**Kick-off: toy quadcopter with propeller guards**

Our customer is a toy brand that sells only online. It wants an indoor quadcopter for first-time pilots, flown with its existing 2.4 GHz handset. Plan for 100,000 a year. It will sell at about 35 euros, so parts and assembly should stay under 9 euros, without handset and charger.

The craft ships assembled, in a tray 350 x 350 mm and 100 mm deep. It may weigh 120 g ready to fly, and full power must lift at least 1.5 times its weight. The ratings are 3.7 V, 11 W on average and 0.12 h (about 7 minutes) a charge. Customers swap the battery by hand, without tools, and charge it on the brand's USB charger. That charger fixes the battery plug: a keyed two-pole BT2.0, rated 9 A.

Beginners crash. If the craft drifts into a wall at 2 m/s, its blades must not touch anything. Take a flat landing as 15 times the weight; nothing may stay bent. A flip can put the same force sideways on one propeller, and the drive must still run true. It flies over carpets, and EN 71-1 applies.

Most returns in this category are for broken propellers, or for a spare fitted in the wrong place. The customer must be able to change propellers and guards with one small cross-head screwdriver, and see which propeller goes where. The pilot must be able to tell front from rear in the air.

We build it in our own toy moulding shop. Our machines take mouldings up to 220 mm square. Assembly is by hand, with screwdrivers and presses; we have no plastics welding.

## Design

**Lift from 11 watts**

The power figure decides the layout, so I start there. At the 120 g limit the craft weighs 1.18 N, so full power must lift 1.8 N, or 0.44 N a rotor. I set 0.5 N a rotor and a working mass of 95 g.

The cheapest drive is a small propeller straight on the motor's shaft, perhaps 55 mm across. The ideal power for a given lift goes with one over the diameter. Against a 115 mm propeller it needs 115/55 = 2.1 times the power, about 23 W instead of 11. Over 0.12 h that is 2.8 Wh, and a light 500 mAh cell holds 1.85 Wh. So I take 115 mm propellers and pay for a gear stage. Brushless motors would turn them directly, but four of them with their controllers don't suit a 9 euro craft. Brushed coreless motors do.

The propeller needs 5 mN m at 8,200 rpm for 0.5 N. An 8.5 x 20 mm coreless motor runs at 34,000 rpm at 2 A, so the ratio should be near 4.2. Twelve teeth on fifty give 4.17. The motor then has to deliver 5/4.17 = 1.2 mN m. At about 0.7 mN m per ampere it makes 1.4 at 2 A, and the rest covers friction. Module 0.3 puts the motor 9.3 mm inboard of the rotor.

**Keeping blades off walls, inside the tray**

Opposite rotors stand 226 mm apart. The tips pass 55.5 mm from the craft's middle, and the canopy reaches no further than 41 mm. Neighbouring discs are 160 - 115 = 45 mm apart.

I would like to mould the guards with the shell and save four pieces. The whole craft is 315 mm square, though, and our machines take 220 mm. The shells alone are 186 mm square, so the guards become separate pieces, which the spares need anyway. A full ring round each propeller would close the inner side too, but a flat wall can't reach it, and it would add some 300 mm of rail a guard. I use an open rail on forked spokes, with a ball on each free end. In plan it stays at least 13 mm outside the blade tips.

The spokes need depth. Four flat ones, 4.2 x 1.45 mm and 75 mm long, would sag about 24 mm under 1 N (FL³/3EI, with E = 1,400 MPa). Keels up to 6 mm deep run under them, and I estimate 2.5 mm.

The wall sets their size. I estimate that a slender guard, with 3.2 x 1.1 mm spokes and 4.6 mm keels, folds into the blades above about 1.5 m/s on a craft of 109 g. At the 120 g limit, 2 m/s brings (2/1.5)² x 120/109 = 2.0 times that energy. Spokes, keels and rail are therefore 1.3 times as wide and as deep as that. Each section then yields at 1.3³ = 2.2 times the load, over much the same travel. This costs 1.7 g a guard.

**Shells, drives and legs**

The body is two PP shells with 0.8 mm walls. ABS would be stiffer, but it is a sixth denser and cracks sooner in a crash. Each shell is one moulding. The lower one carries everything: bearing towers, motor cages, battery bay and lamp seats. The upper one closes it and keeps motors and lamps in their seats, but has no wires to drag along. The motors hang below the arms with their shafts up, in slotted cages.

Each rotor shaft runs in two oil-filled bronze bushes, 9.7 mm apart between their middles. The flip sizes the shaft: 18 N at the hub's top, 21 mm above the upper bush's middle, makes 380 N mm. A 1.47 mm journal has a section modulus of 0.31 mm³. Soft stainless steel at 350 MPa would bend at 110 N mm; type 420 hardened to about 1,300 MPa bears 405. So the shaft is cold formed from wire, hardened and ground. An E-clip below the lower bush takes the lift.

The gear is acetal and the pinion nylon, both moulded. The gear carries a hexagon post for the propeller, so torque goes through flats and one screw only holds it down. The propellers are PP, with edges rounded to 0.4 mm. A raised dot marks the clockwise blades, and the same dot stands under the two arms that take them.

Two PP skids hold the motor cages 36.5 mm off the floor. Their feet stand 32.6 mm outboard of the pegs that carry them. At 18 N each of the four pegs sees 18/4 x 32.6 = 147 N mm, or 26 MPa in a 3.86 mm root, and PP yields near 30. Ribs tie the sockets to the bay and to the shell's side.

**Current, wires and the cell**

The four motors take 8 A at full power. A 25 C cell of 500 mAh gives 12.5 A, and a 12 A fuse guards against a short circuit. A blocked motor would draw 3.7/0.59 = 6.3 A, so the board measures each motor's current and the firmware holds it to 3 A. Motor plugs are the 3 A kind. Lamps and switch have smaller ones, so a motor can't be plugged into their sockets.

Motor leads run down one side of each arm, through a notch in a rib, and lamp leads down the other. The lamps under the front arms are clear and those under the rear arms red. The cell lies in a bay in the belly behind a hinged ABS door, and a foam pad presses it with 2 N. Its socket is on a pigtail, so the plugged pair comes out with the cell.

**Putting it together**

Everything goes into the lower shell: bushes, motors with their pinions, then each gear and shaft from above, with the clip pushed on from the side. Lenses, lamps, switch and board follow. The upper shell drops on, and four screws from below close it at the arms' roots. Two more under each pod pass through the guard and the lower shell into the upper one, so they do two jobs. Propellers, cell, door and skids come last. All 20 screws are 1.4 mm with a cross recess, so one driver bit does the line.

To change a motor, the customer's workshop takes off the propellers, the guards' screws and the upper shell, then the clip and gear, which overlaps the motor.

**Against the brief**

- Tray: met, at 315 x 315 x 89 mm in 350 x 350 x 100 mm.
- Mass: to be weighed. My working figure is 95 g, but a tally of the pieces comes nearer 117 g, which leaves only 3 g.
- Lift: not shown yet. 2.0 N is 1.7 times the weight, at 117 g and at 120 g, but only with the full 3.7 V at the motors. The drop in cell, leads, plug and drivers at 8 A has to be worked out; if less than 1.8 N is left, leads or motors must change.
- Power at 3.7 V: missed by calculation, and to be tested. Hover takes 3 A, or 11 W, at 5,900 rpm, which lifts about 105 g. At 117 g it takes about 12.9 W, and at the 120 g limit 12.9 x (120/117)^1.5 = 13.4 W. Can the brand accept a higher rating, set once the craft is weighed? Until then the model keeps 11 W.
- Flight time: to be tested. By calculation, even at 13.4 W, 0.12 h uses 1.61 of 1.85 Wh, but at 3.6 A the cell won't give quite all of that.
- Battery plug: fits the charger, and its rating is met by calculation. A full cell could push 9.3 A through the 9 A plug at full throttle, so the firmware holds the four motors together to 8.4 A. Board and lamps add 0.1 A, which leaves 0.5 A for errors of measurement; the lift above needs only 8.
- Battery change without tools: to be tested. The layout allows it, and I estimate 6 to 8 N at the catch.
- Wall at 2 m/s: to be tested. By calculation the guard keeps off the blades up to 1.5 x √(2.2 x 109/120) = 2.1 m/s at the mass limit. That is a small margin on an estimate, and the pod's thin floor has to carry the load.
- Flat landing: to be tested. By calculation the pegs' solid roots hold, but the slot that splits each peg from 5 mm up and the sockets are uncertain. Both need a stress sum before release, and thicker sections if they yield. A landing on one skid doubles the load and will bend it; I have to ask the brand whether that case counts.
- Flip: to be tested. By calculation the shaft has only 405/380 = 1.07 in hand, on an assumed strength that its supplier must confirm. The pod's thin floor is uncertain: I still have to calculate it for this load and the wall's, and rib the bearing tower to the pod's wall if it's too weak.
- Spares: met. A propeller has one screw and a guard two, and the dots show the place. The skids' barbs are square, so changing a skid means opening the shell.
- Front and rear: met. The lamp colours show it from below, but the arms hide them when the craft flies under eye level. The two front guards are therefore moulded in white, against orange at the rear. Guard spares come in two colours, and white goes to the end with the clear lamps.
- EN 71-1: to be tested.
- Carpets: to be tested. Fluff and hair could get into open pods, and a child's hair could be wound in, so the upper shell closes over gear and pinion. Above the gears it leaves only an 8 mm hole for the propeller's hub, with a gap of 0.6 mm all round, which a single hair can still enter. If hair winds in, the hub needs a skirt over the hole. The arms' vents and the cages' slots are open too, and must be narrowed if fluff gets through.
- Handset: to be tested. The board has a 2.4 GHz radio, but I need the handset's protocol from the brand.
- Cost: not costed. A priced list of parts and assembly times must show it under 9 euros. Brushed motors, moulded gears, one screw diameter and shared guard screws serve it.

design.py (build123d, millimetres) builds the pieces and their assembly, and ends with product, the parts list, where each made piece names the folder of its shop programs. Its other words: bodies: what moves as one, the first standing still; joins: how the copies of a body hold; joints: a tree, each at 0 in the pose drawn; after: joints that move first; holds_by: the pair that keeps a setting, or hand, or load; lifted: off the floor for this move; flexible: thin and springy; stops: copies that meet at the end of a range; couples: gears, screws, belts and cables; cables: drawn only; order: each copy with the way it comes from, and how far; show: about six seconds of the product at work; limbs: a latch, tab or flap that bends as part of its piece; yearly: how many are made in a year; spec: the ratings, loads, sizes and flows of such a product; drives: what moves each axis; balances: it walks, flies, swims or balances. Part 1 of 2:

FILE: design.py
"""Toy quadcopter, 226 mm between opposite rotors, with geared brushed drives, guards and skids."""

import functools
import math
from itertools import accumulate

from build123d import *


# The craft's frame has X toward the nose, Y to the left and Z = 0 at the seam of the shells.
# An arm's frame has X along the arm, from the middle of the craft.
SEAM_Z = 64
HEADING = 135
ARMS = {"front left": 45, "rear left": 135, "rear right": 225, "front right": 315}
CLOCKWISE = ("front left", "rear right")
BLADE_ANGLE = {"front left": -72, "rear left": 26, "rear right": -12, "front right": 88}  # from the arm, at rest
ROTOR_X = 113

# Shells
WALL = 0.8
DRAFT = 1.0
ARM_END = 105
# Rows of the outline, from the middle of a side out to the pod: x, y of the seam, width of the bevel above, and below
END_ROWS = [(32, 32, 11.5, 16), (40, 25, 11, 13), (50, 18.6, 10, 9.5), (60, 14.2, 8.3, 7), (70, 11.3, 6.7, 5.5),
            (80, 9.9, 5.8, 4.7), (90, 9.5, 5.4, 4.5), (ARM_END, 9.5, 5.4, 4.5)]
FLANK_ROWS = [(28, 28, 10, 14), (33, 23.5, 9.5, 13), (40, 18.5, 8.6, 11), (50, 13.6, 7.2, 8), (60, 10.8, 6, 5.5),
              (70, 9.7, 5.5, 4.7), (85, 9.5, 5.4, 4.5), (ARM_END, 9.5, 5.4, 4.5)]
DECK_Z, DECK_FALL = 15.4, 0.078  # the top falls away toward the pods
BELLY_Z = -19.5
BELLY = [(38, BELLY_Z), (44, -18), (50, -14.3), (57, -10.8), (68, -9), (80, -8.5), (93, -7.7), (106, -4.6), (120, -3)]
CANOPY_AT, CANOPY_RADII, CANOPY_PITCH = (-3, 0, 7.3), (38, 30.2, 18), 2.5
POD_X, POD_R, POD_TOP, POD_FLOOR, POD_EDGE = 112, 13.8, 8.8, -5.5, 2.5
HUB_HOLE_D = 8  # all that the pod's roof leaves open above the gears
VENTS, VENT_X, VENT_PITCH, VENT_W, VENT_L, VENT_SLANT = 5, 55.5, 4.8, 1.1, 3.8, 25
VENT_Y_END, VENT_Y_FLANK = (9.6, 6.3), (7.0, 5.7)  # first and last vent of a row
CROSS_VENTS, CROSS_VENT_AT, CANOPY_SETBACK = [(0, 4), (3.5, 5.5)], (33.7, 1.6), 1.1  # (step, length) of each; the rear ones stand further out
# Panel lines: round the canopy, from it over each flank, round each row of vents, and across each arm at its pod
LINE_W, LINE_DEPTH, LINE_FOOT = 0.6, 0.15, 2
CANOPY_LINE = [(34.7, 0), (30.9, 12.7), (18.4, 24.2), (2, 29), (-14.7, 27.6), (-29.7, 19.7), (-38.8, 9.4), (-41.3, 0)]
SHOULDER_LINE = [(32, -3.7), (40.5, -3.7), (40.5, 8), (39, 19)]
VENT_LINE_END, VENT_LINE_FLANK = [(50, 8.6), (53.5, 13), (66, 10.1), (79, 8.6), (77.5, 4.2)], [(50, 6.2), (53.5, 10.2), (66, 8.8), (79, 8.3), (77.5, 4)]
CUFF_LINE = [(93.5, 10), (87, 4)]
SADDLE_X, SADDLE_W, SADDLE_H = 91, 6.4, 0.5
RIB_T, RIB_X, GUIDE_X, GUIDE_W, GUIDE_FLOOR = 0.8, 57, 80, 2.2, -3  # ribs, and the notches that guide the leads
# The seam is a lap: the lower shell's lip stands between the upper shell's skirt and its tabs
SKIRT_T, LIP_T, LIP_H, LIP_PLAY, LIP_LEAN, TAB_X, TAB_REACH = 0.4, 0.55, 1, 0.05, 5, (46, 80), 2.2
MARK_D, MARK_H, MARK_ARM_X, MARK_BLADE_R = 2, 0.3, 94, 14  # a dot under the clockwise blades, and under the arms that take them
WIRE_Y, WIRE_Z = 3.9, 2  # the motor leads' lane beside the screw wells

# Screws for plastics
SCREW_D, PILOT_D, CLEAR_D, BOSS_D = 1.4, 1.1, 1.6, 3.1
SHELL_SCREW_X, SHELL_SCREW_L, SHORT_SCREW_L = 46, 5, 4
POD_SCREW, POD_SCREW_L, POD_SEAT = (-4.5, 9.9), 8, -2.5  # from the rotor axis; two a pod, through guard and lower shell into the upper shell
WELL_D, WELL_SEAT, BOSS_FOOT, PILOT_DEPTH = 3.6, -1.8, -0.8, 5

# Drive: one spur stage
MODULE, PINION_TEETH, GEAR_TEETH, SHIFT, BACKLASH = 0.3, 12, 50, 0.25, 0.1
RATIO = GEAR_TEETH / PINION_TEETH
MOTOR_X = ROTOR_X - MODULE * (PINION_TEETH + GEAR_TEETH) / 2
MOTOR_D, MOTOR_L, MOTOR_FACE, MOTOR_SHAFT_D, MOTOR_SHAFT_L = 8.5, 20, 2, 1, 4.8  # 8520 coreless motor
CAGE_TOP_R, CAGE_END_R, CAGE_END, CAGE_RIM, CAGE_SLOT_ANGLE, CAGE_SLOT_TOP = 6.7, 5.5, -27.5, -1.5, 20, -8.5
PINION_Z, PINION_W = 2.8, 4
GEAR_Z, GEAR_HUB, GEAR_W, POST_AF, POST_TOP = 3.9, 0.4, 2.2, 3.6, 13.5
BUSH_D, BUSH_BORE, BUSH_L = 4, 1.5, 2
TOWER_D, TOWER_TOP, TOWER_FOOT, BUSH_PROUD = 6, 3.6, -7.7, 0.2
SHAFT_D, SHAFT_L, KNURL_D, KNURL_L, GROOVE_Z = 1.47, 19.5, 1.6, 5.5, 0.9  # ground journal and knurled seat
LIFT_PLAY, GEAR_FLOOR = 0.3, 2.2  # the shaft is pressed home on a floor in the gear, which sets the end play
CLIP_GROOVE_D, CLIP_D, CLIP_T, CLIP_MOUTH = 1.2, 3, 0.3, 1  # E-clip DIN 6799 1.2
CLIP_Z = TOWER_FOOT - BUSH_PROUD - LIFT_PLAY - CLIP_T
SHAFT_Z = CLIP_Z - GROOVE_Z
GEAR_SEAT = SHAFT_Z + SHAFT_L - GEAR_Z
PRESS, SEAT_PRESS, FLATS_PRESS = 0.05, 0.08, 0.1  # bushes and motors are also shut in between shoulders

# Propeller
HUB_Z, HUB_H, HUB_D, HUB_WEB, HUB_POCKET_D = 7, 17, 7.4, 1.2, 3.6
BLADE_EDGE_R = 0.4
# Blade rows: radius, leading edge y and z, trailing edge y and z, camber, thickness; pitch and camber suit the motor
BLADE = [(2.5, 2.4, 13.2, -2.4, 11.8, 0.1, 1.4), (6, 4.4, 13.6, -5, 10.2, 0.3, 1.2), (14, 5.4, 14, -11.7, 7.4, 0.6, 1),
         (30, 5.9, 14.2, -8.9, 9.6, 0.5, 0.9), (50, 6.3, 14.2, -5.4, 11.9, 0.3, 0.8), (53.5, 5.5, 14.1, -4.8, 12.2, 0.25, 0.8),
         (56, 2.6, 13.7, -4.3, 12.4, 0.1, 0.8), (57.5, -1.6, 12.9, -4, 12.5, 0.05, 0.8)]

# Guard, in its own frame: X outward from the rotor axis, Z = 0 at the pod's floor
GUARD_T, RAIL_T, RAIL_W, SPOKE_W, BALL_D, BALL_CORE_D = 1.45, 1.85, 5.2, 4.2, 6.6, 4
BALL, KNEE, CORNER = (34.3, 66), (52, 54), (79, 18.8)
INNER_ELBOW, OUTER_ELBOW, INNER_ROOT, OUTER_ROOT = (57.5, 28), (52, 37.3), (4, 11.2), (2, 11)
WEB = [(10.3, 3), (5.2, 10), (28.5, 18.9), (27.5, 24.2), (2, 12.4), (-4.5, 11.5), (-4.5, 8.3), (0, 7)]  # half the plate under the pod, out to the fork
DISH_X = -23  # the guard is dished about this point of the arm
DISH = [(37, 0), (60, 4), (84, 8.8), (94, 12.3), (106, 18.6), (118, 26.6)]
# Keels run under all spokes from the screws' cups to the rail, and one across the plate; rows: x, y, depth
KEEL_W, CUP_D, CUP_H = 1.1, 3, 3.6
KEELS = [[(-2.5, 10.2, 3.5), (*INNER_ROOT, 6), (*INNER_ELBOW, 3.65), (*CORNER, 1.3)], [(*OUTER_ROOT, 3.9), (*OUTER_ELBOW, 1.85), (*KNEE, 0.65)]]
CROSS_KEEL = [(4.5, -11.3, 3.3), (4.5, 11.3, 3.3)]
GUARD_PEG_X, GUARD_PEG_D, GUARD_PEG_L = 7.5, 2, 2.5

# Skid, in its own plane: X fore and aft, Y up the legs
SKID_D, SKID_FLARE, SKID_TRACK, SKID_LEAN = 4, 5.6, 59.6, 39
SKID_PATH = [(0, 4.6), (8, 3.8), (17, 1.7), (31, 0), (37.5, 0.9), (41.8, 5.2), (41.4, 11), (33.3, 26), (24.6, 41.5)]
SKID_SOCKET, SOCKET_MOUTH, SOCKET_DEPTH, SKID_PEG_D, PEG_TAPER = (21.5, 27), -20, 11, 3.9, 0.11
PEG_SLOT_W, PEG_SLOT_Z, PEG_BARB, PEG_BARB_W, PEG_BARB_Z = 1.4, 5, 0.45, 1.6, 9.4  # the solid root bears the landing, the split tip snaps in
GUSSET_TOP, GUSSET_END = -13, 45  # a rib ties each socket to the bay's wall and to the shell's side

# Battery bay, door and catch
BAY_X, BAY_Y, BAY_ROOF, BAY_WINDOW_X, BAY_WINDOW_Y = 25, 13, -11, 12, 8.6
SPRUE_X, SPRUE_HOLE = 16, 4  # the lower shell is fed on the bay's roof, and its sprue is drilled out
CELL, CELL_X = (42, 25, 7.5), 3.4  # 752540 pouch with its protection strip, which also carries the thermistor
PAD, PAD_CORNER, DOOR_T, DOOR_LAP, DOOR_OPEN = (28, 18, 1.5), 2, 0.95, 1, 100  # the pad is open-cell polyether foam of 4 kPa, which presses the cell with 2 N
HINGE_X, HINGE_Z, HINGE_R, HINGE_PIN_D, HINGE_PIN_L, LUG_W, KNUCKLE_BORE = 26.8, -21.7, 1.95, 1.5, 20, 2.8, 1.8
LATCH_W, LATCH_T, LATCH_TOP, LEDGE_Z, BARB, LATCH_TURN = 10, 1.5, 11.5, -17.5, 0.7, 10.5
TAB_W, TAB_DROP = 15, 3  # the ears of the catch's tab meet the door's edge before the hairpin yields

# Lamps and switch
LED_D, LED_FLANGE_D, LED_FLANGE_T, LED_L, LED_LEGS, LAMP_HOLE_D = 3, 3.8, 1, 5.2, 4, 3.2
CHIN_X, CHIN_W, CHIN_Z, NOSE_LED_Z = 40.5, 9, -15, -11.3
LENS_X, LENS_L, LENS_W, LENS_SEAT, LENS_DEPTH, LENS_SOCKET_H = 68.5, 13, 5, -7.2, 2.6, 3.4
SWITCH, SWITCH_AT, SWITCH_TRAVEL, KNOB = (8.6, 3.7, 3.6), (-4, 18.6), 2, 1.5  # SS12D00 slide switch
HOOK_W, HOOK_BARB, KEEP_GAP = 5, 0.4, 0.2  # what holds switch, lamps and motors in their seats
ARM_LED_Z = LENS_SEAT + LENS_SOCKET_H + LED_FLANGE_T
NOSE_LED_X = CHIN_X - WALL + 0.05 - LED_FLANGE_T

# Flight board
BOARD, BOARD_CORNER, BOARD_Z, BOARD_HOLE = (40, 38, 0.8), 2, 2, (16.5, 11)
# Headers: length, width and height, pitch, hole, how far the body lies off the pins toward the key, and how far the plug stands out
LEAD_HEADER = ((4.25, 3.2, 4.2), 1.25, 0.5, 0.45, 1.6)  # Molex PicoBlade 53047-0210, 1 A, for lamps and switch
MOTOR_HEADER = ((7.5, 3.8, 6), 2.5, 1, -0.3, 2.1)  # JST EH B2B-EH-A, 3 A
MOTOR_SOCKET_AT, LAMP_SOCKET_AT, NOSE_SOCKET_AT, SWITCH_SOCKET_AT = (14.9, 16.1), (7.9, 16.1), (16.5, 0), (0, 16.1)
# The cell plugs into a BT2.0 socket on a pigtail; the pair lies on the cell and comes out of the bay with it
CELL_PITCH, CELL_HOLE, PIGTAIL_AT = 2, 1.1, (-16.3, 5.4)
PAIR_W, PAIR_H, PAIR_GRIP, PAIR_NOSE, PAIR_X = 6.4, 3.6, 7.5, 4, 0
AERIAL_AT, AERIAL_HOLE, AERIAL_D, AERIAL_RISE, AERIAL_RUN = (-17.5, -6.3), 0.7, 0.6, 13, 20  # a quarter wave at 2.4 GHz

SLOPE = math.tan(math.radians(DRAFT))
CRAFT = Pos(0, 0, SEAM_Z) * Rot(0, 0, HEADING)


def on_arms(*spots):
    """The places (x, y) of an arm's frame, on all four arms."""
    return [Rot(0, 0, angle) * Pos(*spot) for angle in ARMS.values() for spot in spots]


def corners(x, y):
    """A place in the quarter of each arm, in the arms' order."""
    return [(x, y), (-x, y), (-x, -y), (x, -y)]


def mirrored(points):
    return [(x, -y) for x, y in points]


def turned(*profile):
    """A round body about Z from its half section (r, z)."""
    return Solid.revolve(Face(Wire.make_polygon([(r, 0, z) for r, z in profile])), 360, Axis.Z)


def post(d, root, tip):
    """A drafted round post, d across at its tip."""
    return turned((0, root), (d / 2 + abs(tip - root) * SLOPE, root), (d / 2, tip), (0, tip))


def bore(d, mouth, end, lead=0.3):
    """A straight hole with a lead-in at its mouth."""
    way = math.copysign(1, end - mouth)
    return turned((0, mouth), (d / 2 + lead, mouth), (d / 2, mouth + way * lead), (d / 2, end), (0, end))


def block(x0, x1, y0, y1, root, tip, slope=SLOPE):
    """A drafted block with the given plan at its tip."""
    def plan(grow, z):
        return Wire.make_polygon([(x0 - grow, y0 - grow, z), (x1 + grow, y0 - grow, z), (x1 + grow, y1 + grow, z), (x0 - grow, y1 + grow, z)])
    base, cap = plan(abs(tip - root) * slope, root), plan(0, tip)
    sides = [Face(Wire.make_polygon([a @ 0, a @ 1, b @ 1, b @ 0])) for a, b in zip(base.edges(), cap.edges())]
    return Solid(Shell([Face(base), Face(cap), *sides]))


def between(table, x):
    """Reads a table of (x, value) by straight lines."""
    (x0, v0), (x1, v1) = next(((a, b) for a, b in zip(table, table[1:]) if x <= b[0]), table[-2:])
    return v0 + (v1 - v0) * max(x - x0, 0) / (x1 - x0)


def side_profile(rows, k, side, inset):
    """Points up the side wall and over the bevel at one row of the outline, in the arm's frame."""
    seam = Vector(*rows[k][:2])
    along = Vector(1, -1) if k == 0 else Vector(1, 0) if k == len(rows) - 1 else Vector(*rows[k + 1][:2]) - Vector(*rows[k - 1][:2])
    inward = Vector(along.Y, -along.X).normalized()
    width = rows[k][2 if side > 0 else 3]
    reach = (seam + inward * width).length
    height = DECK_Z - DECK_FALL * reach if side > 0 else -between(BELLY, reach)
    shoulder = 0.46 * height if side > 0 else min(0.55 * height, 6)
    poles = [Vector(0, 0), Vector(0.07 * shoulder, 0.85 * shoulder), Vector(0.14 * shoulder, 1.1 * shoulder), Vector(width, height)]
    points = []
    for t in (0, 0.185, 0.37, 0.555, 0.74, 0.925, 1.11):
        spot = poles[0] * (1 - t) ** 3 + poles[1] * 3 * t * (1 - t) ** 2 + poles[2] * 3 * t * t * (1 - t) + poles[3] * t ** 3
        way = ((poles[1] - poles[0]) * (1 - t) ** 2 + (poles[2] - poles[1]) * 2 * t * (1 - t) + (poles[3] - poles[2]) * t * t).normalized()
        spot += Vector(way.Y, -way.X * (t > 0)) * inset
        points.append(seam + inward * spot.X + Vector(0, 0, side * spot.Y))
    return points


def outline(level, side, inset, flat=None):
    """One closed line round nose, flanks and tail, at one level of the side profiles."""
    curves = []
    for quarter, rows in enumerate((END_ROWS, FLANK_ROWS) * 2):
        half = [side_profile(rows, k, side, inset)[level].rotate(Axis.Z, -45) for k in range(len(rows))]
        run = [0, *accumulate(math.dist(a[:2], b[:2]) for a, b in zip(rows, rows[1:]))]
        points = [*half[:0:-1], *(Vector(p.X, -p.Y, p.Z) for p in half)]
        points = [Vector(p.X, p.Y, p.Z if flat is None else flat).rotate(Axis.Z, 90 * quarter) for p in points]
        curves.append(Edge.make_spline(points, parameters=[*(run[-1] - s for s in run[:0:-1]), *(run[-1] + s for s in run)]))
    return Wire([edge for a, b in zip(curves, curves[1:] + curves[:1]) for edge in (a, Edge.make_line(a @ 1, b @ 0))])


def cross_body(side, inset):
    """The four arms with their bevels, above (1) or below (-1) the seam, before deck or belly trims them."""
    levels = [outline(level, side, inset) for level in range(7)]
    lid = outline(6, side, inset, flat=side * 40)
    faces = [Face(levels[0]), *Shell.make_loft(levels).faces(), *Shell.make_loft([levels[-1], lid], ruled=True).faces(), Face(lid)]
    return Solid(Shell(faces))


def pod_body(height, inset):
    """Half a pod: a drafted drum with a rounded edge."""
    top = height - math.copysign(inset, height)
    drum = turned((0, 0), (POD_R - inset, 0), (POD_R - inset - abs(top) * 3 * SLOPE, top), (0, top))
    return drum.fillet(POD_EDGE - inset, [drum.edges().filter_by(GeomType.CIRCLE).sort_by(Axis.Z)[-1 if height > 0 else 0]])


def under_deck(drop):
    """All that lies under the deck, lowered by drop."""
    return turned((0, -1), (130, -1), (130, DECK_Z - 130 * DECK_FALL - drop), (0, DECK_Z - drop))


def over_belly(inset):
    """All that lies over the belly, raised by inset."""
    line = Edge.make_spline([(r, 0, z) for r, z in BELLY], [(1, 0, 0), (1, 0, 0.1)])
    points = [line @ (k / 24) + Vector(-(line % (k / 24)).Z, 0, (line % (k / 24)).X) * inset for k in range(25)]
    rest = Wire.make_polygon([points[-1], (points[-1].X, 0, 1), (0, 0, 1), (0, 0, BELLY_Z + inset), points[0]], close=False)
    return Solid.revolve(Face(Wire([Edge.make_spline(points), *rest.edges()])), 360, Axis.Z)


def canopy(inset):
    a, b, c = (r - inset for r in CANOPY_RADII)
    ball = Rot(0, 90, 0) * Solid.make_sphere(1, angle1=-90, angle2=90)
    dome = Pos(CANOPY_AT) * Rot(0, -CANOPY_PITCH, 0) * ball.transform_geometry(Matrix([[a, 0, 0, 0], [0, b, 0, 0], [0, 0, c, 0]]))
    return dome.split(Plane.XY.offset(2))


def seam_body(inset, lean, z0, z1):
    """A slab with the plan of the seam, inset; its sides lean in by an angle as they rise."""
    levels = [(inset + z * math.tan(math.radians(lean)), z) for z in (z0, z1)]
    with BuildPart() as slab:
        add(Solid.make_loft([outline(0, 1, step, flat=z) for step, z in levels], ruled=True))
        with Locations(*on_arms((POD_X, 0))):
            add(turned((0, z0), *((POD_R - step, z) for step, z in levels), (0, z1)))
    return slab.part


@functools.cache
def upper_body(inset):
    """The outside of the upper shell, or what lies inset under it."""
    with BuildPart() as body:
        add(cross_body(1, inset))
        add(under_deck(inset), mode=Mode.INTERSECT)
        add(canopy(inset))
        with Locations(*on_arms((POD_X, 0))):
            add(pod_body(POD_TOP, inset))
    return body.part


def cage_radius(z):
    return CAGE_END_R + (CAGE_TOP_R - CAGE_END_R) * (z - CAGE_END) / (POD_FLOOR - CAGE_END)


def cage_body(inset, top):
    """The motor's cage, which hangs from the pod's floor."""
    end = CAGE_END + inset
    return turned((0, end), (CAGE_END_R - 1 - inset / 2, end), (cage_radius(CAGE_END + 1.5) - inset, CAGE_END + 1.5 + inset / 2),
                  (cage_radius(top) - inset, top), (0, top))


@functools.cache
def lower_body(inset):
    """The outside of the lower shell, or what lies inset inside it."""
    with BuildPart() as body:
        add(cross_body(-1, inset))
        add(over_belly(inset), mode=Mode.INTERSECT)
        with Locations(*on_arms((POD_X, 0))):
            add(pod_body(POD_FLOOR, inset))
        with Locations(*on_arms((MOTOR_X, 0))):
            add(cage_body(inset, -3))
        add(block(BAY_X + 5, CHIN_X - inset, inset - CHIN_W / 2, CHIN_W / 2 - inset, -4, CHIN_Z + inset))
    return body.part


# Both sides of each arm: the arm's angle, the sign of Y, and whether the side runs into a flank or into nose or tail
ARM_SIDES = [(angle, hand, (hand > 0) == (k % 2 == 0)) for k, angle in enumerate(ARMS.values()) for hand in (1, -1)]


def vent_places():
    """A row of slanted vents on each bevel of each arm."""
    places = []
    for angle, hand, flank in ARM_SIDES:
        first, last = VENT_Y_FLANK if flank else VENT_Y_END
        for n in range(VENTS):
            y = last + (first - last) * (1 - n / (VENTS - 1)) ** 1.4
            places.append(Rot(0, 0, angle) * Pos(VENT_X + n * VENT_PITCH, hand * y) * Rot(0, 0, hand * (90 - VENT_SLANT)))
    return places


def mitres(points):
    """From each point of a line to the left edge of a bar of unit width along it."""
    normals = [Vector(a.Y - b.Y, b.X - a.X).normalized() for a, b in zip(points, points[1:])]
    return [(a + b) / (2 + 2 * a.dot(b)) for a, b in zip([normals[0], *normals], [*normals, normals[-1]])]


def strip(points, widths):
    """A flat bar along a line of points, mitred at its bends."""
    points = [Vector(*p) for p in points]
    sides = [mitre * width for mitre, width in zip(mitres(points), widths)]
    return Face(Wire.make_polygon([*(p - m for p, m in zip(points, sides)), *(p + m for p, m in zip(points[::-1], sides[::-1]))]))


def panel_lines():
    """The plan of the fine lines round the canopy and on the arms."""
    loop = Edge.make_spline([*CANOPY_LINE, *mirrored(CANOPY_LINE[-2:0:-1])], periodic=True)
    outer, inner = (Wire([Edge.make_spline([loop @ (k / 36) + (loop % (k / 36)).rotate(Axis.Z, turn) * LINE_W / 2 for k in range(36)], periodic=True)]) for turn in (-90, 90))
    lines = [(angle, [*CUFF_LINE, *mirrored(CUFF_LINE[::-1])]) for angle in ARMS.values()]
    for angle, hand, flank in ARM_SIDES:
        lines += [(angle, line if hand > 0 else mirrored(line)) for line in ((VENT_LINE_FLANK, SHOULDER_LINE) if flank else (VENT_LINE_END,))]
    return [Face(outer, [inner]), *(Rot(0, 0, angle) * strip(line, [LINE_W] * len(line)) for angle, line in lines)]


def seam_tabs():
    """Short ribs behind the lip, in the middle of nose, flanks and tail and along the arms."""
    walls = [(90 * k, 0, 1, math.hypot(*rows[0][:2])) for k, rows in enumerate((FLANK_ROWS, END_ROWS) * 2)]
    walls += [(angle, x, hand, between([row[:2] for row in (FLANK_ROWS if flank else END_ROWS)], x)) for angle, hand, flank in ARM_SIDES for x in TAB_X]
    return [Rot(0, 0, angle) * block(x - RIB_T / 2, x + RIB_T / 2, *sorted((hand * (y - TAB_REACH), hand * (y + 1))), DECK_Z, 0.2, SLOPE * 0.6) for angle, x, hand, y in walls]


def panel_places():
    """The small vented panel beside the canopy, on each arm."""
    x, y = CROSS_VENT_AT
    return [Rot(0, 0, angle) * Pos(x + (CANOPY_SETBACK if "rear" in arm else -CANOPY_SETBACK), y * (-1) ** k) for k, (arm, angle) in enumerate(ARMS.items())]


def rib(x, root, tip):
    """A drafted rib across an arm."""
    return block(x - RIB_T / 2, x + RIB_T / 2, -17, 17, root, tip, SLOPE * 0.6)


def copies(places, *shapes):
    return [place * shape for place in places for shape in shapes]


SHELL_SCREWS = [(SHELL_SCREW_X, 0)]
POD_SCREWS = [(ROTOR_X + POD_SCREW[0], hand * POD_SCREW[1]) for hand in (1, -1)]


def pod_webs(root, tip):
    """The webs that join the bosses of one pod's screws to its wall."""
    web = block(0, POD_R / 3, -RIB_T, RIB_T, root, tip, SLOPE * 0.6)
    return [Pos(x, y) * Rot(0, 0, math.degrees(math.atan2(y, x - POD_X))) * web for x, y in POD_SCREWS]


@functools.cache
def make_upper_shell():
    with BuildPart() as inner:  # bosses and ribs
        with Locations(*on_arms((0, 0))):
            add([rib(GUIDE_X, DECK_Z, 5.5), rib(SHELL_SCREW_X, DECK_Z, 8.5), *pod_webs(POD_TOP, 0.2)])
        add(seam_tabs())
        with Locations(*on_arms(*SHELL_SCREWS)):
            add(post(BOSS_D, DECK_Z, BOSS_FOOT))
        with Locations(*on_arms((MOTOR_X, 0))):  # two fingers keep each motor on its steps
            add([Rot(0, 0, hand * 146) * block(3.5, 5.5, -RIB_T / 2, RIB_T / 2, POD_TOP, MOTOR_FACE + KEEP_GAP) for hand in (1, -1)])
        add(upper_body(WALL / 2), mode=Mode.INTERSECT)
        with Locations(*on_arms((LENS_X, 0))):  # a blade between its legs keeps each lamp, and the lens under it, in the arm
            add(block(-1.3, 1.3, -RIB_T / 2, RIB_T / 2, DECK_Z - DECK_FALL * LENS_X - WALL / 2, ARM_LED_Z + KEEP_GAP, SLOPE * 0.6))
        with Locations(*on_arms(*SHELL_SCREWS)):
            add(post(BOSS_D, 0, BOSS_FOOT))
        with Locations(*on_arms(*POD_SCREWS)):
            add(post(BOSS_D, POD_TOP - WALL + 0.1, POD_SEAT))
    with BuildPart() as lines:
        extrude([Pos(0, 0, LINE_FOOT) * line for line in panel_lines()], amount=DECK_Z - LINE_FOOT, dir=(0, 0, 1))
        add(upper_body(LINE_DEPTH), mode=Mode.SUBTRACT)
    with BuildPart() as rebate:  # room for the lower shell's lip
        add(seam_body(SKIRT_T, LIP_LEAN, -0.1, LIP_H + 0.1))
        add(seam_body(SKIRT_T + LIP_T + 3 * LIP_PLAY, -DRAFT, -0.2, LIP_H + 0.2), mode=Mode.SUBTRACT)
    with BuildPart() as saddles:  # a low pad on each arm, against the pod
        with BuildSketch(Plane.XY.offset(POD_TOP - 2)):
            with Locations(*on_arms(((SADDLE_X + POD_X - POD_R + 2) / 2, 0))):
                RectangleRounded(POD_X - POD_R + 2 - SADDLE_X, SADDLE_W, 1)
        extrude(amount=5)
        add(under_deck(-SADDLE_H), mode=Mode.INTERSECT)
    with BuildPart() as vents:
        with BuildSketch(Plane.XY.offset(3)):
            with Locations(*vent_places()):
                Rectangle(VENT_L, VENT_W)
            for step, length in CROSS_VENTS:
                with Locations(*[place * Pos(step, 0) for place in panel_places()]):
                    Rectangle(VENT_W, length)
        extrude(amount=DECK_Z - 4.5)
    with BuildPart() as shell:
        add([upper_body(0), saddles.part])
        add(upper_body(WALL), mode=Mode.SUBTRACT)
        add(inner.part)
        pilots = copies(on_arms(*SHELL_SCREWS), bore(PILOT_D, BOSS_FOOT, BOSS_FOOT + PILOT_DEPTH, 0.2))
        pilots += copies(on_arms(*POD_SCREWS), bore(PILOT_D, POD_SEAT, POD_TOP - 2 * WALL, 0.2))
        add(rebate.part, mode=Mode.SUBTRACT)
        add(lines.part, mode=Mode.SUBTRACT)
        hub_holes = copies(on_arms((ROTOR_X, 0)), post(HUB_HOLE_D, POD_TOP + 1, POD_TOP - 2 * WALL))
        add([vents.part, *pilots, *hub_holes], mode=Mode.SUBTRACT)
    return shell.part


def cage_wedge(reach, width, spread, top):
    """A drafted wedge that points at the motor's axis, from below the cage's end up to top."""
    def plan(z):
        grow = (top - z) * SLOPE * 0.6
        half = [(x, width / 2 + (x - reach) * math.tan(math.radians(spread / 2)) + grow) for x in (reach - grow, CAGE_TOP_R + 0.5)]
        return Wire.make_polygon([(*spot, z) for spot in (*half, *mirrored(half[::-1]))])
    return Solid.make_loft([plan(CAGE_END - 1), plan(top)], ruled=True)


def cage_slots():
    """Four slots that run out through the cage's end, about the motor's axis."""
    return [Rot(0, 0, 45 + 90 * k) * cage_wedge(3.6, 1.25, CAGE_SLOT_ANGLE, CAGE_SLOT_TOP) for k in range(4)]


def motor_ribs():
    """Ribs that grip the can and steps that it stands on; two of them form the leads' channel."""
    with BuildPart() as ribs:
        for angle, reach in ((0, 3.5), (90, 3.5), (270, 3.5), (160, 4.1), (200, 4.1)):
            add(Rot(0, 0, angle) * cage_wedge(reach, 0.5, 20, CAGE_RIM))
        add(cage_body(WALL / 2, CAGE_RIM), mode=Mode.INTERSECT)
        add(bore(MOTOR_D - SEAT_PRESS, CAGE_RIM, MOTOR_FACE - MOTOR_L, 0.4), mode=Mode.SUBTRACT)
    return ribs.part


def bay(grow):
    """The battery's room, open below."""
    return block(-BAY_X - grow, BAY_X + grow, -BAY_Y - grow, BAY_Y + grow, BELLY_Z, BAY_ROOF + grow)


def bay_windows():
    """Ways from the bay to the inside: for the cell's plug and pigtail, and for the door's catch over its ledge."""
    return [block(-BAY_X + 1, BAY_WINDOW_X, -BAY_WINDOW_Y, BAY_WINDOW_Y, BAY_ROOF + 3, BAY_ROOF - 0.2),
            block(-BAY_X - 2, -BAY_X + 1.5, -LATCH_W / 2 - 0.6, LATCH_W / 2 + 0.6, BAY_ROOF + 3, LEDGE_Z)]


def oblong(length, width, z0, z1):
    with BuildPart() as body:
        with BuildSketch(Plane.XY.offset(z0)):
            SlotOverall(length, width)
        extrude(amount=z1 - z0)
    return body.part


def hinge_lug(y):
    with BuildPart() as lug:
        with BuildSketch(Plane.XZ.offset(-y)):
            with Locations((HINGE_X, HINGE_Z)):
                Circle(HINGE_R)
            Polygon((HINGE_X - HINGE_R, HINGE_Z), (HINGE_X + HINGE_R, HINGE_Z), (HINGE_X + HINGE_R + 0.1, BELLY_Z + WALL / 2),
                    (HINGE_X - HINGE_R - 0.1, BELLY_Z + WALL / 2), align=None)
        extrude(amount=LUG_W, both=True)
        add(block(HINGE_X - 4, HINGE_X + 4, y - LUG_W / 2, y + LUG_W / 2, BELLY_Z + WALL, HINGE_Z - HINGE_R - 0.1), mode=Mode.INTERSECT)
        with Locations((HINGE_X, y, HINGE_Z)):
            Cylinder((HINGE_PIN_D - PRESS) / 2, 2 * LUG_W, rotation=(90, 0, 0), mode=Mode.SUBTRACT)
    return lug.part


LUG_Y = (HINGE_PIN_L - LUG_W) / 2
FLOOR_Z = BELLY_Z + WALL


@functools.cache
def pod_fittings():
    """Motor ribs, bearing tower, and the guard's socket and seats, in the arm's frame"""
    inside = POD_FLOOR + WALL / 2
    with BuildPart() as fittings:
        with Locations((MOTOR_X, 0)):
            add(motor_ribs())
        with Locations((ROTOR_X, 0)):
            add(turned((0, TOWER_FOOT), (TOWER_D / 2, TOWER_FOOT), (TOWER_D / 2 + 0.1, inside), (TOWER_D / 2, TOWER_TOP), (0, TOWER_TOP)))
        with Locations((ROTOR_X + GUARD_PEG_X, 0)):
            add(post(GUARD_PEG_D + 2 * WALL, inside, POD_FLOOR + GUARD_PEG_L + 0.4 + WALL))
        with Locations(*POD_SCREWS):
            add(post(BOSS_D, POD_FLOOR, POD_SEAT))
    return fittings.part


def arm_holes():
    """All that is cored out of one arm and pod of the lower shell."""
    well = turned((0, BELLY_Z - 1), (WELL_D / 2 + (WELL_SEAT - BELLY_Z + 1) * SLOPE * 0.6, BELLY_Z - 1), (WELL_D / 2, WELL_SEAT), (CLEAR_D / 2, WELL_SEAT),
                  (CLEAR_D / 2, BOSS_FOOT), (BOSS_D / 2 + 0.1, BOSS_FOOT), (BOSS_D / 2 + 0.3, 0), (0, 0))
    seat, way = (BUSH_D - SEAT_PRESS) / 2, BUSH_BORE / 2 + 0.6
    upper, lower = TOWER_TOP + BUSH_PROUD - BUSH_L, TOWER_FOOT - BUSH_PROUD + BUSH_L
    tower = turned((0, TOWER_FOOT), (seat + 0.2, TOWER_FOOT), (seat, TOWER_FOOT + 0.2), (seat, lower), (way, lower), (way + 0.1, upper), (seat, upper),
                   (seat, TOWER_TOP - 0.2), (seat + 0.2, TOWER_TOP), (0, TOWER_TOP))
    return [Pos(SHELL_SCREW_X, 0) * well, Pos(LENS_X, 0) * oblong(LENS_L, LENS_W, LENS_SEAT - 5, LENS_SEAT),
            *(Pos(MOTOR_X, 0) * slot for slot in cage_slots()), Pos(ROTOR_X, 0) * tower,
            Pos(ROTOR_X + GUARD_PEG_X, 0) * bore(GUARD_PEG_D + 0.1, POD_FLOOR, POD_FLOOR + GUARD_PEG_L + 0.4),
            *(Pos(*spot) * bore(CLEAR_D, POD_FLOOR, POD_SEAT, 0.2) for spot in POD_SCREWS)]


HOOK_Z = FLOOR_Z + SWITCH[2] + KEEP_GAP


def switch_hook():
    """One of two hooks that snap over the switch's case."""
    y, root = SWITCH[1] / 2, BELLY_Z + WALL / 2
    with BuildPart() as hook:
        with BuildSketch(Plane.YZ):
            Polygon((y, root), (y + 1.05, root), (y + 0.9, HOOK_Z + 1.2), (y + 0.2, HOOK_Z + 1.2), (y - HOOK_BARB, HOOK_Z + 0.3), (y - HOOK_BARB, HOOK_Z), (y, HOOK_Z), align=None)
        extrude(amount=HOOK_W, both=True)
        add(block(0.1 - HOOK_W / 2, HOOK_W / 2 - 0.1, 0, 4, BELLY_Z, HOOK_Z + 2, SLOPE * 0.6), mode=Mode.INTERSECT)
    return hook.part


def switch_window():
    """The knob's opening, which also frees the hooks' barbs."""
    return Pos(*SWITCH_AT) * block(-HOOK_W / 2, HOOK_W / 2, -SWITCH[1] / 2 - 0.05, SWITCH[1] / 2 + 0.05, BELLY_Z - 1, HOOK_Z, SLOPE * 0.6)


def lamp_catches():
    """Two wedges that close behind the nose lamp's flange."""
    x, y = NOSE_LED_X - 0.1, LED_FLANGE_D / 2 - HOOK_BARB
    wedge = [(x, y), (x, y + 1.15), (x - 3, y + 1.35), (x - 3, y + 0.45)]
    with BuildPart() as catches:
        with BuildSketch(Plane.XY.offset(CHIN_Z - 1)):
            Polygon(*wedge, align=None)
            mirror(about=Plane.XZ)
        extrude(amount=NOSE_LED_Z + 2 - CHIN_Z, taper=DRAFT * 0.6)
    return catches.part


def skid_socket():
    """A tapered hole, with a window at each side for the peg's barbs."""
    r = SKID_PEG_D / 2
    hole = turned((0, 0), (r + 0.3, 0), (r, 0.3), (r - PEG_TAPER, SOCKET_DEPTH), (0, SOCKET_DEPTH))
    return hole.fuse(*(Rot(0, 0, turn) * block(r - 0.7, r + 2, -1.1, 1.1, SOCKET_DEPTH + 2, PEG_BARB_Z - 0.1) for turn in (0, 180)))


@functools.cache
def belly_fittings():
    """Battery bay with the board's posts and the door's lugs, switch seat and skid sockets"""
    stop_x = CELL_X - CELL[0] / 2 - 0.2
    with BuildPart() as fittings:
        add(bay(WALL).split(Plane.XY.offset(BELLY_Z + WALL / 2)))
        add([bay(0), *bay_windows()], mode=Mode.SUBTRACT)
        with Locations((SPRUE_X, 0, BAY_ROOF)):
            Cylinder(SPRUE_HOLE / 2, 4 * WALL, mode=Mode.SUBTRACT)
        add([block(stop_x - RIB_T, stop_x, y - 1.6, y + 1.6, BAY_ROOF + WALL / 2, BELLY_Z + 3) for y in (BAY_Y - 1, 1 - BAY_Y)])
        add([hinge_lug(y) for y in (LUG_Y, -LUG_Y)])
        with Locations(*corners(*BOARD_HOLE)):
            add(post(BOSS_D, BAY_ROOF + WALL / 2, BOARD_Z))
            add(bore(PILOT_D, BOARD_Z, BOARD_Z - PILOT_DEPTH, 0.2), mode=Mode.SUBTRACT)
        with Locations(SWITCH_AT):
            with PolarLocations(0, 2):
                add([switch_hook(), block(SWITCH[0] / 2 + 0.1, SWITCH[0] / 2 + 0.1 + WALL, -SWITCH[1] / 2, SWITCH[1] / 2, BELLY_Z + WALL / 2, FLOOR_Z + 2.8)])
        with Locations(*corners(*SKID_SOCKET)):
            add(post(SKID_PEG_D + 2 * WALL, SOCKET_MOUTH, SOCKET_MOUTH + SOCKET_DEPTH + WALL))
    return fittings.part


@functools.cache
def make_lower_shell():
    guide = rib(GUIDE_X, BELLY_Z, -0.6).cut(*(block(GUIDE_X - 1, GUIDE_X + 1, y - GUIDE_W / 2, y + GUIDE_W / 2, 0, GUIDE_FLOOR) for y in (WIRE_Y, -WIRE_Y)))
    collar = turned(*((cage_radius(z) - WALL * 0.8, z) for z in (CAGE_RIM, CAGE_SLOT_TOP)), (CAGE_TOP_R + 0.55, CAGE_SLOT_TOP), (CAGE_TOP_R + 0.4, CAGE_RIM))
    with BuildPart() as inner:  # screw wells, ribs, gussets, and the collars of motors and lenses
        with Locations(*on_arms((0, 0))):
            add([Pos(SHELL_SCREW_X, 0) * post(WELL_D + 2 * WALL, BELLY_Z, 0), rib(RIB_X, BELLY_Z, -6), guide,
                 Pos(MOTOR_X, 0) * collar, *pod_webs(POD_FLOOR, POD_SEAT - 0.3),
                 Pos(LENS_X, 0) * oblong(LENS_L + 2 * WALL, LENS_W + 2 * WALL, LENS_SEAT - 4, LENS_SEAT)])
        add(lamp_catches())
        for x, y in corners(*SKID_SOCKET):
            add(block(x - RIB_T / 2, x + RIB_T / 2, *sorted(math.copysign(end, y) for end in (BAY_Y + WALL / 2, GUSSET_END)), BELLY_Z, GUSSET_TOP, SLOPE * 0.6))
        add(lower_body(WALL / 2), mode=Mode.INTERSECT)
    mouth = block(-BAY_X, BAY_X, -BAY_Y, BAY_Y, BELLY_Z - 1, BAY_ROOF)
    lamp_hole = Pos(CHIN_X + WALL / 2, 0, NOSE_LED_Z) * Rot(0, 90, 0) * Cylinder(LAMP_HOLE_D / 2, 4 * WALL)
    with BuildPart() as room:  # the wall thickens a little under the lip
        add(seam_body(SKIRT_T + LIP_PLAY + LIP_T, -DRAFT * 0.6, CAGE_END - 1, LIP_H + 1))
        add(block(-ROTOR_X, ROTOR_X, -ROTOR_X, ROTOR_X, CAGE_END - 2, 0).cut(lower_body(WALL)), mode=Mode.SUBTRACT)
    mark = post(MARK_D, between(BELLY, MARK_ARM_X) + WALL / 2, between(BELLY, MARK_ARM_X) - MARK_H)
    with BuildPart() as shell:
        add([lower_body(0), seam_body(SKIRT_T + LIP_PLAY, LIP_LEAN, 0, LIP_H)])
        add([room.part, mouth], mode=Mode.SUBTRACT)
        add([inner.part, belly_fittings(), *copies(on_arms((0, 0)), pod_fittings()), *(Rot(0, 0, ARMS[arm]) * Pos(MARK_ARM_X, 0) * mark for arm in CLOCKWISE)])
        sockets = [Pos(*spot, SOCKET_MOUTH) * skid_socket() for spot in corners(*SKID_SOCKET)]
        add([*copies(on_arms((0, 0)), *arm_holes()), *sockets, switch_window(), lamp_hole], mode=Mode.SUBTRACT)
    return shell.part


# The door's catch, a hairpin spring: (x, z) from the door's inner face
LATCH_FOOT_X, LATCH_APEX_X, LATCH_TAB_X, LATCH_R = -18.3, -20.9, -24.8, 2.25
TAB_TRAVEL = (LATCH_TOP - LATCH_R + DOOR_T) * math.tan(math.radians(LATCH_TURN))  # to the stop
KNUCKLE_Y = LUG_Y - LUG_W - 0.3


def latch_profile(inset):
    """The hairpin's outer line, or the line inset from it: foot, three points over the top, tab."""
    r = LATCH_R - inset
    return [(LATCH_FOOT_X - inset, -DOOR_T), (LATCH_APEX_X + r, LATCH_TOP - LATCH_R), (LATCH_APEX_X, LATCH_TOP - inset),
            (LATCH_APEX_X - r, LATCH_TOP - LATCH_R), (LATCH_TAB_X + inset, LEDGE_Z - BELLY_Z + 0.4), (LATCH_TAB_X + inset, -TAB_DROP)]


def latch_flanks(inset=0):
    """The hairpin's width, with its draft."""
    return block(-30, -15, 0.2 + inset - LATCH_W / 2, LATCH_W / 2 - 0.2 - inset, -TAB_DROP, LATCH_TOP + 1, SLOPE * 0.7)


@functools.cache
def make_battery_door():
    axis_z, catch_z = HINGE_Z - BELLY_Z, LEDGE_Z - BELLY_Z + KEEP_GAP
    with BuildPart() as door:
        with BuildSketch():
            with Locations(((-DOOR_LAP - 0.8) / 2, 0)):
                RectangleRounded(2 * BAY_X + DOOR_LAP - 0.8, 2 * (BAY_Y + DOOR_LAP), 2)
            with Locations((LATCH_FOOT_X - LATCH_T, 0)):
                RectangleRounded(10, LATCH_W + 2, 1, align=(Align.MAX, Align.CENTER), mode=Mode.SUBTRACT)
            with Locations((LATCH_TAB_X + LATCH_T + TAB_TRAVEL, 0)):
                Rectangle(10, TAB_W + 2, align=(Align.MAX, Align.CENTER), mode=Mode.SUBTRACT)
        extrude(amount=-DOOR_T)
        with BuildSketch(Plane.XZ):
            outer, inner = latch_profile(0), latch_profile(LATCH_T)
            with BuildLine():
                for line in (outer, inner):
                    Line(*line[:2])
                    ThreePointArc(*line[1:4])
                    Polyline(*line[3:])
                Line(outer[0], inner[0])
                Line(outer[-1], inner[-1])
            make_face()
            Polygon((-BAY_X - 0.1 - BARB, catch_z), (LATCH_TAB_X + 0.5, catch_z), (LATCH_TAB_X + 1.6, catch_z + 5), (-BAY_X - 0.1 - BARB, catch_z + 0.4), align=None)
        hairpin = extrude(amount=LATCH_W, both=True, mode=Mode.PRIVATE)
        add(hairpin & latch_flanks())
        with Locations((LATCH_TAB_X, 0, -TAB_DROP)):
            Box(LATCH_T, TAB_W, TAB_DROP - KEEP_GAP, align=(Align.MIN, Align.CENTER, Align.MIN))
        for hand in (1, -1):  # knuckles, with a heel that meets the belly when the door is open
            with BuildSketch(Plane.XZ.offset(hand * KNUCKLE_Y)):
                heel = Vector(3.6, -axis_z).rotate(Axis.Z, -DOOR_OPEN)
                with Locations((HINGE_X, axis_z)):
                    Circle(HINGE_R)
                    Polygon((-8, -axis_z - DOOR_T / 2), (-8, -axis_z - DOOR_T), (heel.X - 1, heel.Y), (heel.X, heel.Y), (HINGE_R - 0.05, -0.3), (0, -axis_z - DOOR_T / 2), align=None)
                    Circle(KNUCKLE_BORE / 2, mode=Mode.SUBTRACT)
            knuckle = extrude(amount=LUG_W, both=True, mode=Mode.PRIVATE)
            add(knuckle & block(10, 32, -hand * KNUCKLE_Y - LUG_W / 2, -hand * KNUCKLE_Y + LUG_W / 2, 0, -7, SLOPE * 0.7))
        with Locations(*[(-12 + 2.4 * k, 0, -DOOR_T) for k in range(3)]):  # grip ribs
            Box(1, 10, 0.8)
    return door.part


def make_door_pad():
    with BuildPart() as pad:
        with BuildSketch():
            RectangleRounded(PAD[0], PAD[1], PAD_CORNER)
        extrude(amount=PAD[2])
    return pad.part


def make_lens():
    with BuildPart() as lens:
        with BuildSketch():
            SlotOverall(LENS_L + PRESS, LENS_W + PRESS)
        extrude(amount=-LENS_DEPTH)
        fillet(lens.edges().group_by(Axis.Z)[0], 0.8)
        with BuildSketch():
            SlotOverall(LENS_L + 2 * WALL, LENS_W + 2 * WALL)
        extrude(amount=WALL)
        add(post(LAMP_HOLE_D + 2 * WALL, 0, LENS_SOCKET_H))
        add(bore(LAMP_HOLE_D, LENS_SOCKET_H, LENS_SOCKET_H - LED_L + LED_FLANGE_T - 0.4, 0.2), mode=Mode.SUBTRACT)
        with BuildSketch(Plane.XY.offset(WALL)):
            with Locations((-LENS_L / 2 + 2.4, 0), (LENS_L / 2 - 2.4, 0)):
                Circle(1.3)
        extrude(amount=-LENS_DEPTH, taper=DRAFT, mode=Mode.SUBTRACT)
    return lens.part


def dish(low, high):
    """The layer between two heights over the guard's dished middle surface."""
    def line(z):
        rise = Edge.make_spline([(r, 0, h + z - GUARD_T / 2) for r, h in DISH], [(1, 0, 0.12), (1, 0, 0.7)])
        return [Edge.make_line((0, 0, z - GUARD_T / 2), rise @ 0), rise]
    under, over = line(low), line(high)
    section = Face(Wire([*under, *over, Edge.make_line(under[0] @ 0, over[0] @ 0), Edge.make_line(under[1] @ 1, over[1] @ 1)]))
    return Pos(DISH_X, 0, 0) * Rot(0, 0, 180) * Solid.revolve(section, 360, Axis.Z)


def keel(rows):
    """A drafted rib under the dish, along rows (x, y, depth), mitred at its bends."""
    spots = [Vector(*rows[0])]
    for row in rows[1:]:
        start, run = spots[-1], Vector(*row) - spots[-1]
        steps = math.ceil(run.length / 12)
        spots += [start + run * ((k + 1) / steps) for k in range(steps)]
    sections = []
    for (x, y, depth), across in zip(spots, mitres(spots)):
        middle = Vector(x, y, between(DISH, math.dist((x, y), (DISH_X, 0))) - GUARD_T / 2)
        tip, root_w = middle - Vector(0, 0, GUARD_T / 2 + depth), KEEL_W + 2 * SLOPE * depth
        sections.append(Wire.make_polygon([middle - across * root_w, middle + across * root_w, tip + across * KEEL_W, tip - across * KEEL_W]))
    return Solid.make_loft(sections, ruled=True)


BALL_Z = between(DISH, math.dist(BALL, (DISH_X, 0))) - GUARD_T / 2 - 0.1


@functools.cache
def make_guard():
    with BuildPart() as rail:
        with BuildSketch():
            add(strip([BALL, KNEE, CORNER, *mirrored([CORNER, KNEE, BALL])], [SPOKE_W, *[RAIL_W] * 4, SPOKE_W]))
        extrude(amount=30, both=True)
        add(dish(-RAIL_T / 2, RAIL_T / 2), mode=Mode.INTERSECT)
    with BuildPart() as guard:
        with BuildSketch():
            for spoke in ([INNER_ROOT, INNER_ELBOW, CORNER], [OUTER_ROOT, OUTER_ELBOW, KNEE]):
                add([strip(spoke, [SPOKE_W] * 3), strip(mirrored(spoke), [SPOKE_W] * 3)])
            Polygon(*WEB, *mirrored(WEB[::-1]), align=None)
            Circle(TOWER_D / 2 + 0.25, mode=Mode.SUBTRACT)
        extrude(amount=30, both=True)
        add(dish(-GUARD_T / 2, GUARD_T / 2), mode=Mode.INTERSECT)
        keels = [keel(rows) for rows in KEELS]
        add([rail.part, keel(CROSS_KEEL), *keels, *(one.mirror(Plane.XZ) for one in keels)])
        with Locations(POD_SCREW, *mirrored([POD_SCREW])):  # a cup round each screw's head
            add(post(CUP_D + 2 * WALL, 0, -GUARD_T - CUP_H))
            add([post(CUP_D, -GUARD_T - CUP_H - 1, -GUARD_T), bore(CLEAR_D, 0, -GUARD_T, 0.1)], mode=Mode.SUBTRACT)
        with Locations(*[(x, y, BALL_Z) for x, y in (BALL, *mirrored([BALL]))]):
            Sphere(BALL_D / 2)
            add(post(BALL_CORE_D, -BALL_D / 2, 1.2), mode=Mode.SUBTRACT)  # cored from below
        with Locations((GUARD_PEG_X, 0)):
            add(turned((0, 0), (GUARD_PEG_D / 2, 0), (GUARD_PEG_D / 2, GUARD_PEG_L - 0.3), (GUARD_PEG_D / 2 - 0.3, GUARD_PEG_L), (0, GUARD_PEG_L)))
    return guard.part


LEAN = math.radians(SKID_LEAN)
SKID_UP = Vector(0, math.cos(LEAN), math.sin(LEAN))  # upright, in the skid's frame
SKID_OUT = Vector(0, -math.sin(LEAN), math.cos(LEAN))
SKID_KNEE = Vector(0, (SKID_TRACK - SKID_SOCKET[1]) / math.sin(LEAN), 0)  # where the leaning plane meets the pegs' axes
SKID_MOUTH = SKID_KNEE + SKID_UP * (SEAM_Z + SOCKET_MOUTH - SKID_D / 2 - SKID_KNEE.Y * math.cos(LEAN))
SKID_PEGS = [Plane(SKID_MOUTH + Vector(hand * SKID_SOCKET[0], 0, 0), x_dir=SKID_OUT, z_dir=SKID_UP).location for hand in (1, -1)]


def skid_path():
    """The loop's middle line, from socket to socket: flat, with a short bend up into each peg."""
    out = Vector(SKID_SOCKET[0], 0, 0)
    flat_end = SKID_KNEE - Vector(0, (SKID_MOUTH - SKID_KNEE).length, 0)
    half = [*(Vector(*p) for p in SKID_PATH), flat_end + out]
    points = [*(Vector(-p.X, p.Y) for p in half[:0:-1]), *half]
    run = [0, *accumulate((b - a).length for a, b in zip(points, points[1:]))]
    loop = Edge.make_spline(points, [(0, -1, 0), (0, 1, 0)], parameters=run, scale=False)
    return Edge.make_tangent_arc(SKID_MOUTH - out, -SKID_UP, flat_end - out), loop, Edge.make_tangent_arc(flat_end + out, (0, 1, 0), SKID_MOUTH + out)

@functools.cache
def make_skid():
    (first, loop, last), sections = skid_path(), []
    for edge, t in [*((first, k / 3) for k in range(3)), *((loop, k / 56) for k in range(57)), *((last, k / 3) for k in range(1, 4))]:
        spot, way = edge @ t, edge % t
        wide = between([(18, SKID_D), (43, SKID_FLARE), (SKID_MOUTH.Y, SKID_D)], spot.Y) / 2
        plane = Plane(spot, x_dir=way.cross(Vector(0, 0, 1)), z_dir=way)
        rim = [plane.from_local_coords((-wide * math.sin(n * math.pi / 4), SKID_D / 2 * math.cos(n * math.pi / 4))) for n in range(8)]
        sections.append(Wire([Edge.make_spline(rim, periodic=True, parameters=list(range(9)))]))
    with BuildPart() as skid:
        add(Solid.make_loft(sections))
        with Locations(*SKID_PEGS):
            r = SKID_PEG_D / 2 - 0.02  # pegs
            add(turned((0, -0.3), (r, -0.3), (r, 0), (r - PEG_TAPER, SOCKET_DEPTH - 0.4), (r - 0.4, SOCKET_DEPTH), (0, SOCKET_DEPTH)))
            barb_r = r - PEG_TAPER + PEG_BARB
            barbs = turned((0, PEG_BARB_Z), (barb_r, PEG_BARB_Z), (barb_r, PEG_BARB_Z + 0.3), (r - 0.5, SOCKET_DEPTH - 0.1), (0, SOCKET_DEPTH - 0.1))
            add(barbs & block(-PEG_BARB_W / 2, PEG_BARB_W / 2, -SKID_D, SKID_D, 0, SOCKET_DEPTH, 0))
            with Locations((0, 0, PEG_SLOT_Z)):
                Box(2 * SKID_D, PEG_SLOT_W, SOCKET_DEPTH, align=(Align.CENTER, Align.CENTER, Align.MIN), mode=Mode.SUBTRACT)
    return skid.part


def blade_rows():
    """The blade's rows at close steps, so that its loft keeps straight edges."""
    radii = [2.5, 4, 6, 10, 13, 14, 15, 20, 30, 40, 47, 50, 52, 53.5, 55, 56, 57, 57.5]
    return [(r, *(between([(row[0], row[k]) for row in BLADE], r) for k in range(1, 7))) for r in radii]


def camber_line(r, lead_y, lead_z, trail_y, trail_z, camber):
    """The middle line of a section, between the centres of its rounded edges."""
    lead, trail = Vector(r, lead_y - BLADE_EDGE_R, lead_z), Vector(r, trail_y + BLADE_EDGE_R, trail_z)
    return Edge.make_spline([lead, (lead + trail) / 2 + Vector(0, 0, camber), trail], parameters=[0, 1, 2])


def blade_section(*row):
    """A cambered section with rounded edges."""
    line, thick = camber_line(*row[:-1]), row[-1]
    top, under = (Edge.make_spline([line @ t + (line % t).rotate(Axis.X, turn) * half for t, half in ((0, BLADE_EDGE_R), (0.5, thick / 2), (1, BLADE_EDGE_R))],
                                   parameters=[0, 1, 2]) for turn in (-90, 90))
    return Wire([top, Edge.make_three_point_arc(top @ 1, line @ 1 + line % 1 * BLADE_EDGE_R, under @ 1),
                 under, Edge.make_three_point_arc(under @ 0, line @ 0 - line % 0 * BLADE_EDGE_R, top @ 0)])


@functools.cache
def make_propeller_ccw():
    seat = GEAR_Z + POST_TOP - HUB_Z
    r = HUB_D / 2
    with BuildPart() as propeller:
        add(turned((0, 0), (r - 0.35, 0), (r, 10.5), (r - 0.08, HUB_H - 0.5), (r - 0.6, HUB_H), (0, HUB_H)))
        with PolarLocations(0, 2):
            add(Solid.make_loft([blade_section(*row) for row in blade_rows()]))
        with BuildSketch():  # hexagon socket
            RegularPolygon(POST_AF / 2 + 0.15, 6, major_radius=False)
        extrude(amount=seat, taper=0.6, mode=Mode.SUBTRACT)
        add(post(HUB_POCKET_D, HUB_H, seat + HUB_WEB), mode=Mode.SUBTRACT)
        Cylinder(CLEAR_D / 2, 2 * HUB_H, mode=Mode.SUBTRACT)
    return propeller.part


def make_propeller_cw():
    with BuildPart() as propeller:
        add(mirror(make_propeller_ccw(), Plane.XZ, mode=Mode.PRIVATE))
        row = next(row for row in BLADE if row[0] == MARK_BLADE_R)
        x, y, z = camber_line(*row[:-1]) @ 0.5
        with PolarLocations(0, 2):
            add(Pos(x, -y) * post(MARK_D, z - row[-1] / 4, z - row[-1] / 2 - MARK_D / 4 - MARK_H))
    return propeller.part


def toothed(teeth, shift):
    """Involute teeth, 20 degrees, with a tooth on +X."""
    angle = math.radians(20)
    pitch_r = MODULE * teeth / 2
    base_r, tip_r, root_r = pitch_r * math.cos(angle), pitch_r + MODULE * (0.9 + shift), pitch_r - MODULE * (1.3 - shift)
    half_at_pitch = (MODULE * (math.pi / 2 + 2 * shift * math.tan(angle)) - BACKLASH / 2) / (2 * pitch_r)

    def spot(r, k, hand):
        roll = math.acos(min(base_r / r, 1))
        turn = 2 * math.pi * k / teeth + hand * (half_at_pitch + math.tan(angle) - angle - math.tan(roll) + roll)
        return Vector(r * math.cos(turn), r * math.sin(turn))
    edges = []
    for k in range(teeth):
        radii = (root_r, (root_r + tip_r) / 2, tip_r)
        edges += [Edge.make_three_point_arc(*(spot(r, k, -1) for r in radii)), Edge.make_line(spot(tip_r, k, -1), spot(tip_r, k, 1)),
                  Edge.make_three_point_arc(*(spot(r, k, 1) for r in radii[::-1])), Edge.make_line(spot(root_r, k, 1), spot(root_r, k + 1, -1))]
    return Face(Wire(edges))


@functools.cache
def make_gear():
    top = GEAR_HUB + GEAR_W
    with BuildPart() as gear:
        with BuildSketch(Plane.XY.offset(GEAR_HUB)):
            add(toothed(GEAR_TEETH, -SHIFT))
        extrude(amount=GEAR_W)
        add(turned((2.6, GEAR_HUB), (6, GEAR_HUB), (5.9, top - 1.1), (2.7, top - 1.1)), mode=Mode.SUBTRACT)
        with PolarLocations(4.3, 6, 30):
            Cylinder(1, 2 * top, mode=Mode.SUBTRACT)
        add(post(BUSH_D - 0.6, GEAR_HUB, 0))
        with BuildSketch(Plane.XY.offset(top)):
            RegularPolygon(POST_AF / 2 + 0.11, 6, major_radius=False)
        extrude(amount=POST_TOP - top, taper=0.6)
        add(bore(KNURL_D - SEAT_PRESS, 0, GEAR_SEAT, 0.2), mode=Mode.SUBTRACT)
        add(bore(PILOT_D, POST_TOP, GEAR_SEAT + GEAR_FLOOR, 0.2), mode=Mode.SUBTRACT)
    return gear.part


@functools.cache
def make_pinion():
    with BuildPart() as pinion:
        with BuildSketch():
            add(toothed(PINION_TEETH, SHIFT))
        extrude(amount=PINION_W)
        with BuildSketch():  # six flats grip the shaft and yield into the corners
            RegularPolygon((MOTOR_SHAFT_D - FLATS_PRESS) / 2, 6, major_radius=False)
        extrude(amount=PINION_W, mode=Mode.SUBTRACT)
        add(turned((0, 0), (MOTOR_SHAFT_D / 2 + 0.15, 0), (0, MOTOR_SHAFT_D)), mode=Mode.SUBTRACT)
    return pinion.part


def shaft_profile(journal_d):
    """Half the shaft's section: the journal, and the seat of the gear above it."""
    r, seat, step = journal_d / 2, KNURL_D / 2, SHAFT_L - KNURL_L
    return [(0, 0), (SHAFT_D / 2 - 0.15, 0), (r, 0.25), (r, step), (seat, step + 0.3), (seat, SHAFT_L - 0.3), (seat - 0.15, SHAFT_L), (0, SHAFT_L)]


def make_rotor_shaft():  # hardened, ground where it runs and knurled where the gear sits
    with BuildPart() as shaft:
        with BuildSketch(Plane.XZ):
            Polygon(*shaft_profile(SHAFT_D), align=None)
            with Locations((CLIP_GROOVE_D / 2, GROOVE_Z)):
                Rectangle(SHAFT_D, CLIP_T + 0.05, align=(Align.MIN, Align.MIN), mode=Mode.SUBTRACT)
        revolve(axis=Axis.Z)
    return shaft.part


def make_bush():
    with BuildPart() as bush:
        with BuildSketch():
            Circle(BUSH_D / 2)
            Circle(BUSH_BORE / 2, mode=Mode.SUBTRACT)
        extrude(amount=BUSH_L)
    return bush.part


# Sockets on the board: place and turn. Pin 1 lies toward -X before the turn, and is plus on every motor and lamp.
MOTOR_SOCKETS, LAMP_SOCKETS = ([(spot, 0 if spot[0] > 0 else 180) for spot in corners(*place)] for place in (MOTOR_SOCKET_AT, LAMP_SOCKET_AT))
NOSE_SOCKET, SWITCH_SOCKET = (NOSE_SOCKET_AT, -90), (SWITCH_SOCKET_AT, 180)
BOARD_TOP = BOARD_Z + BOARD[2]
MOTOR_PLACES, LEAD_PLACES = ([Pos(*spot) * Rot(0, 0, turn) for spot, turn in sockets] for sockets in (MOTOR_SOCKETS, [*LAMP_SOCKETS, NOSE_SOCKET, SWITCH_SOCKET]))
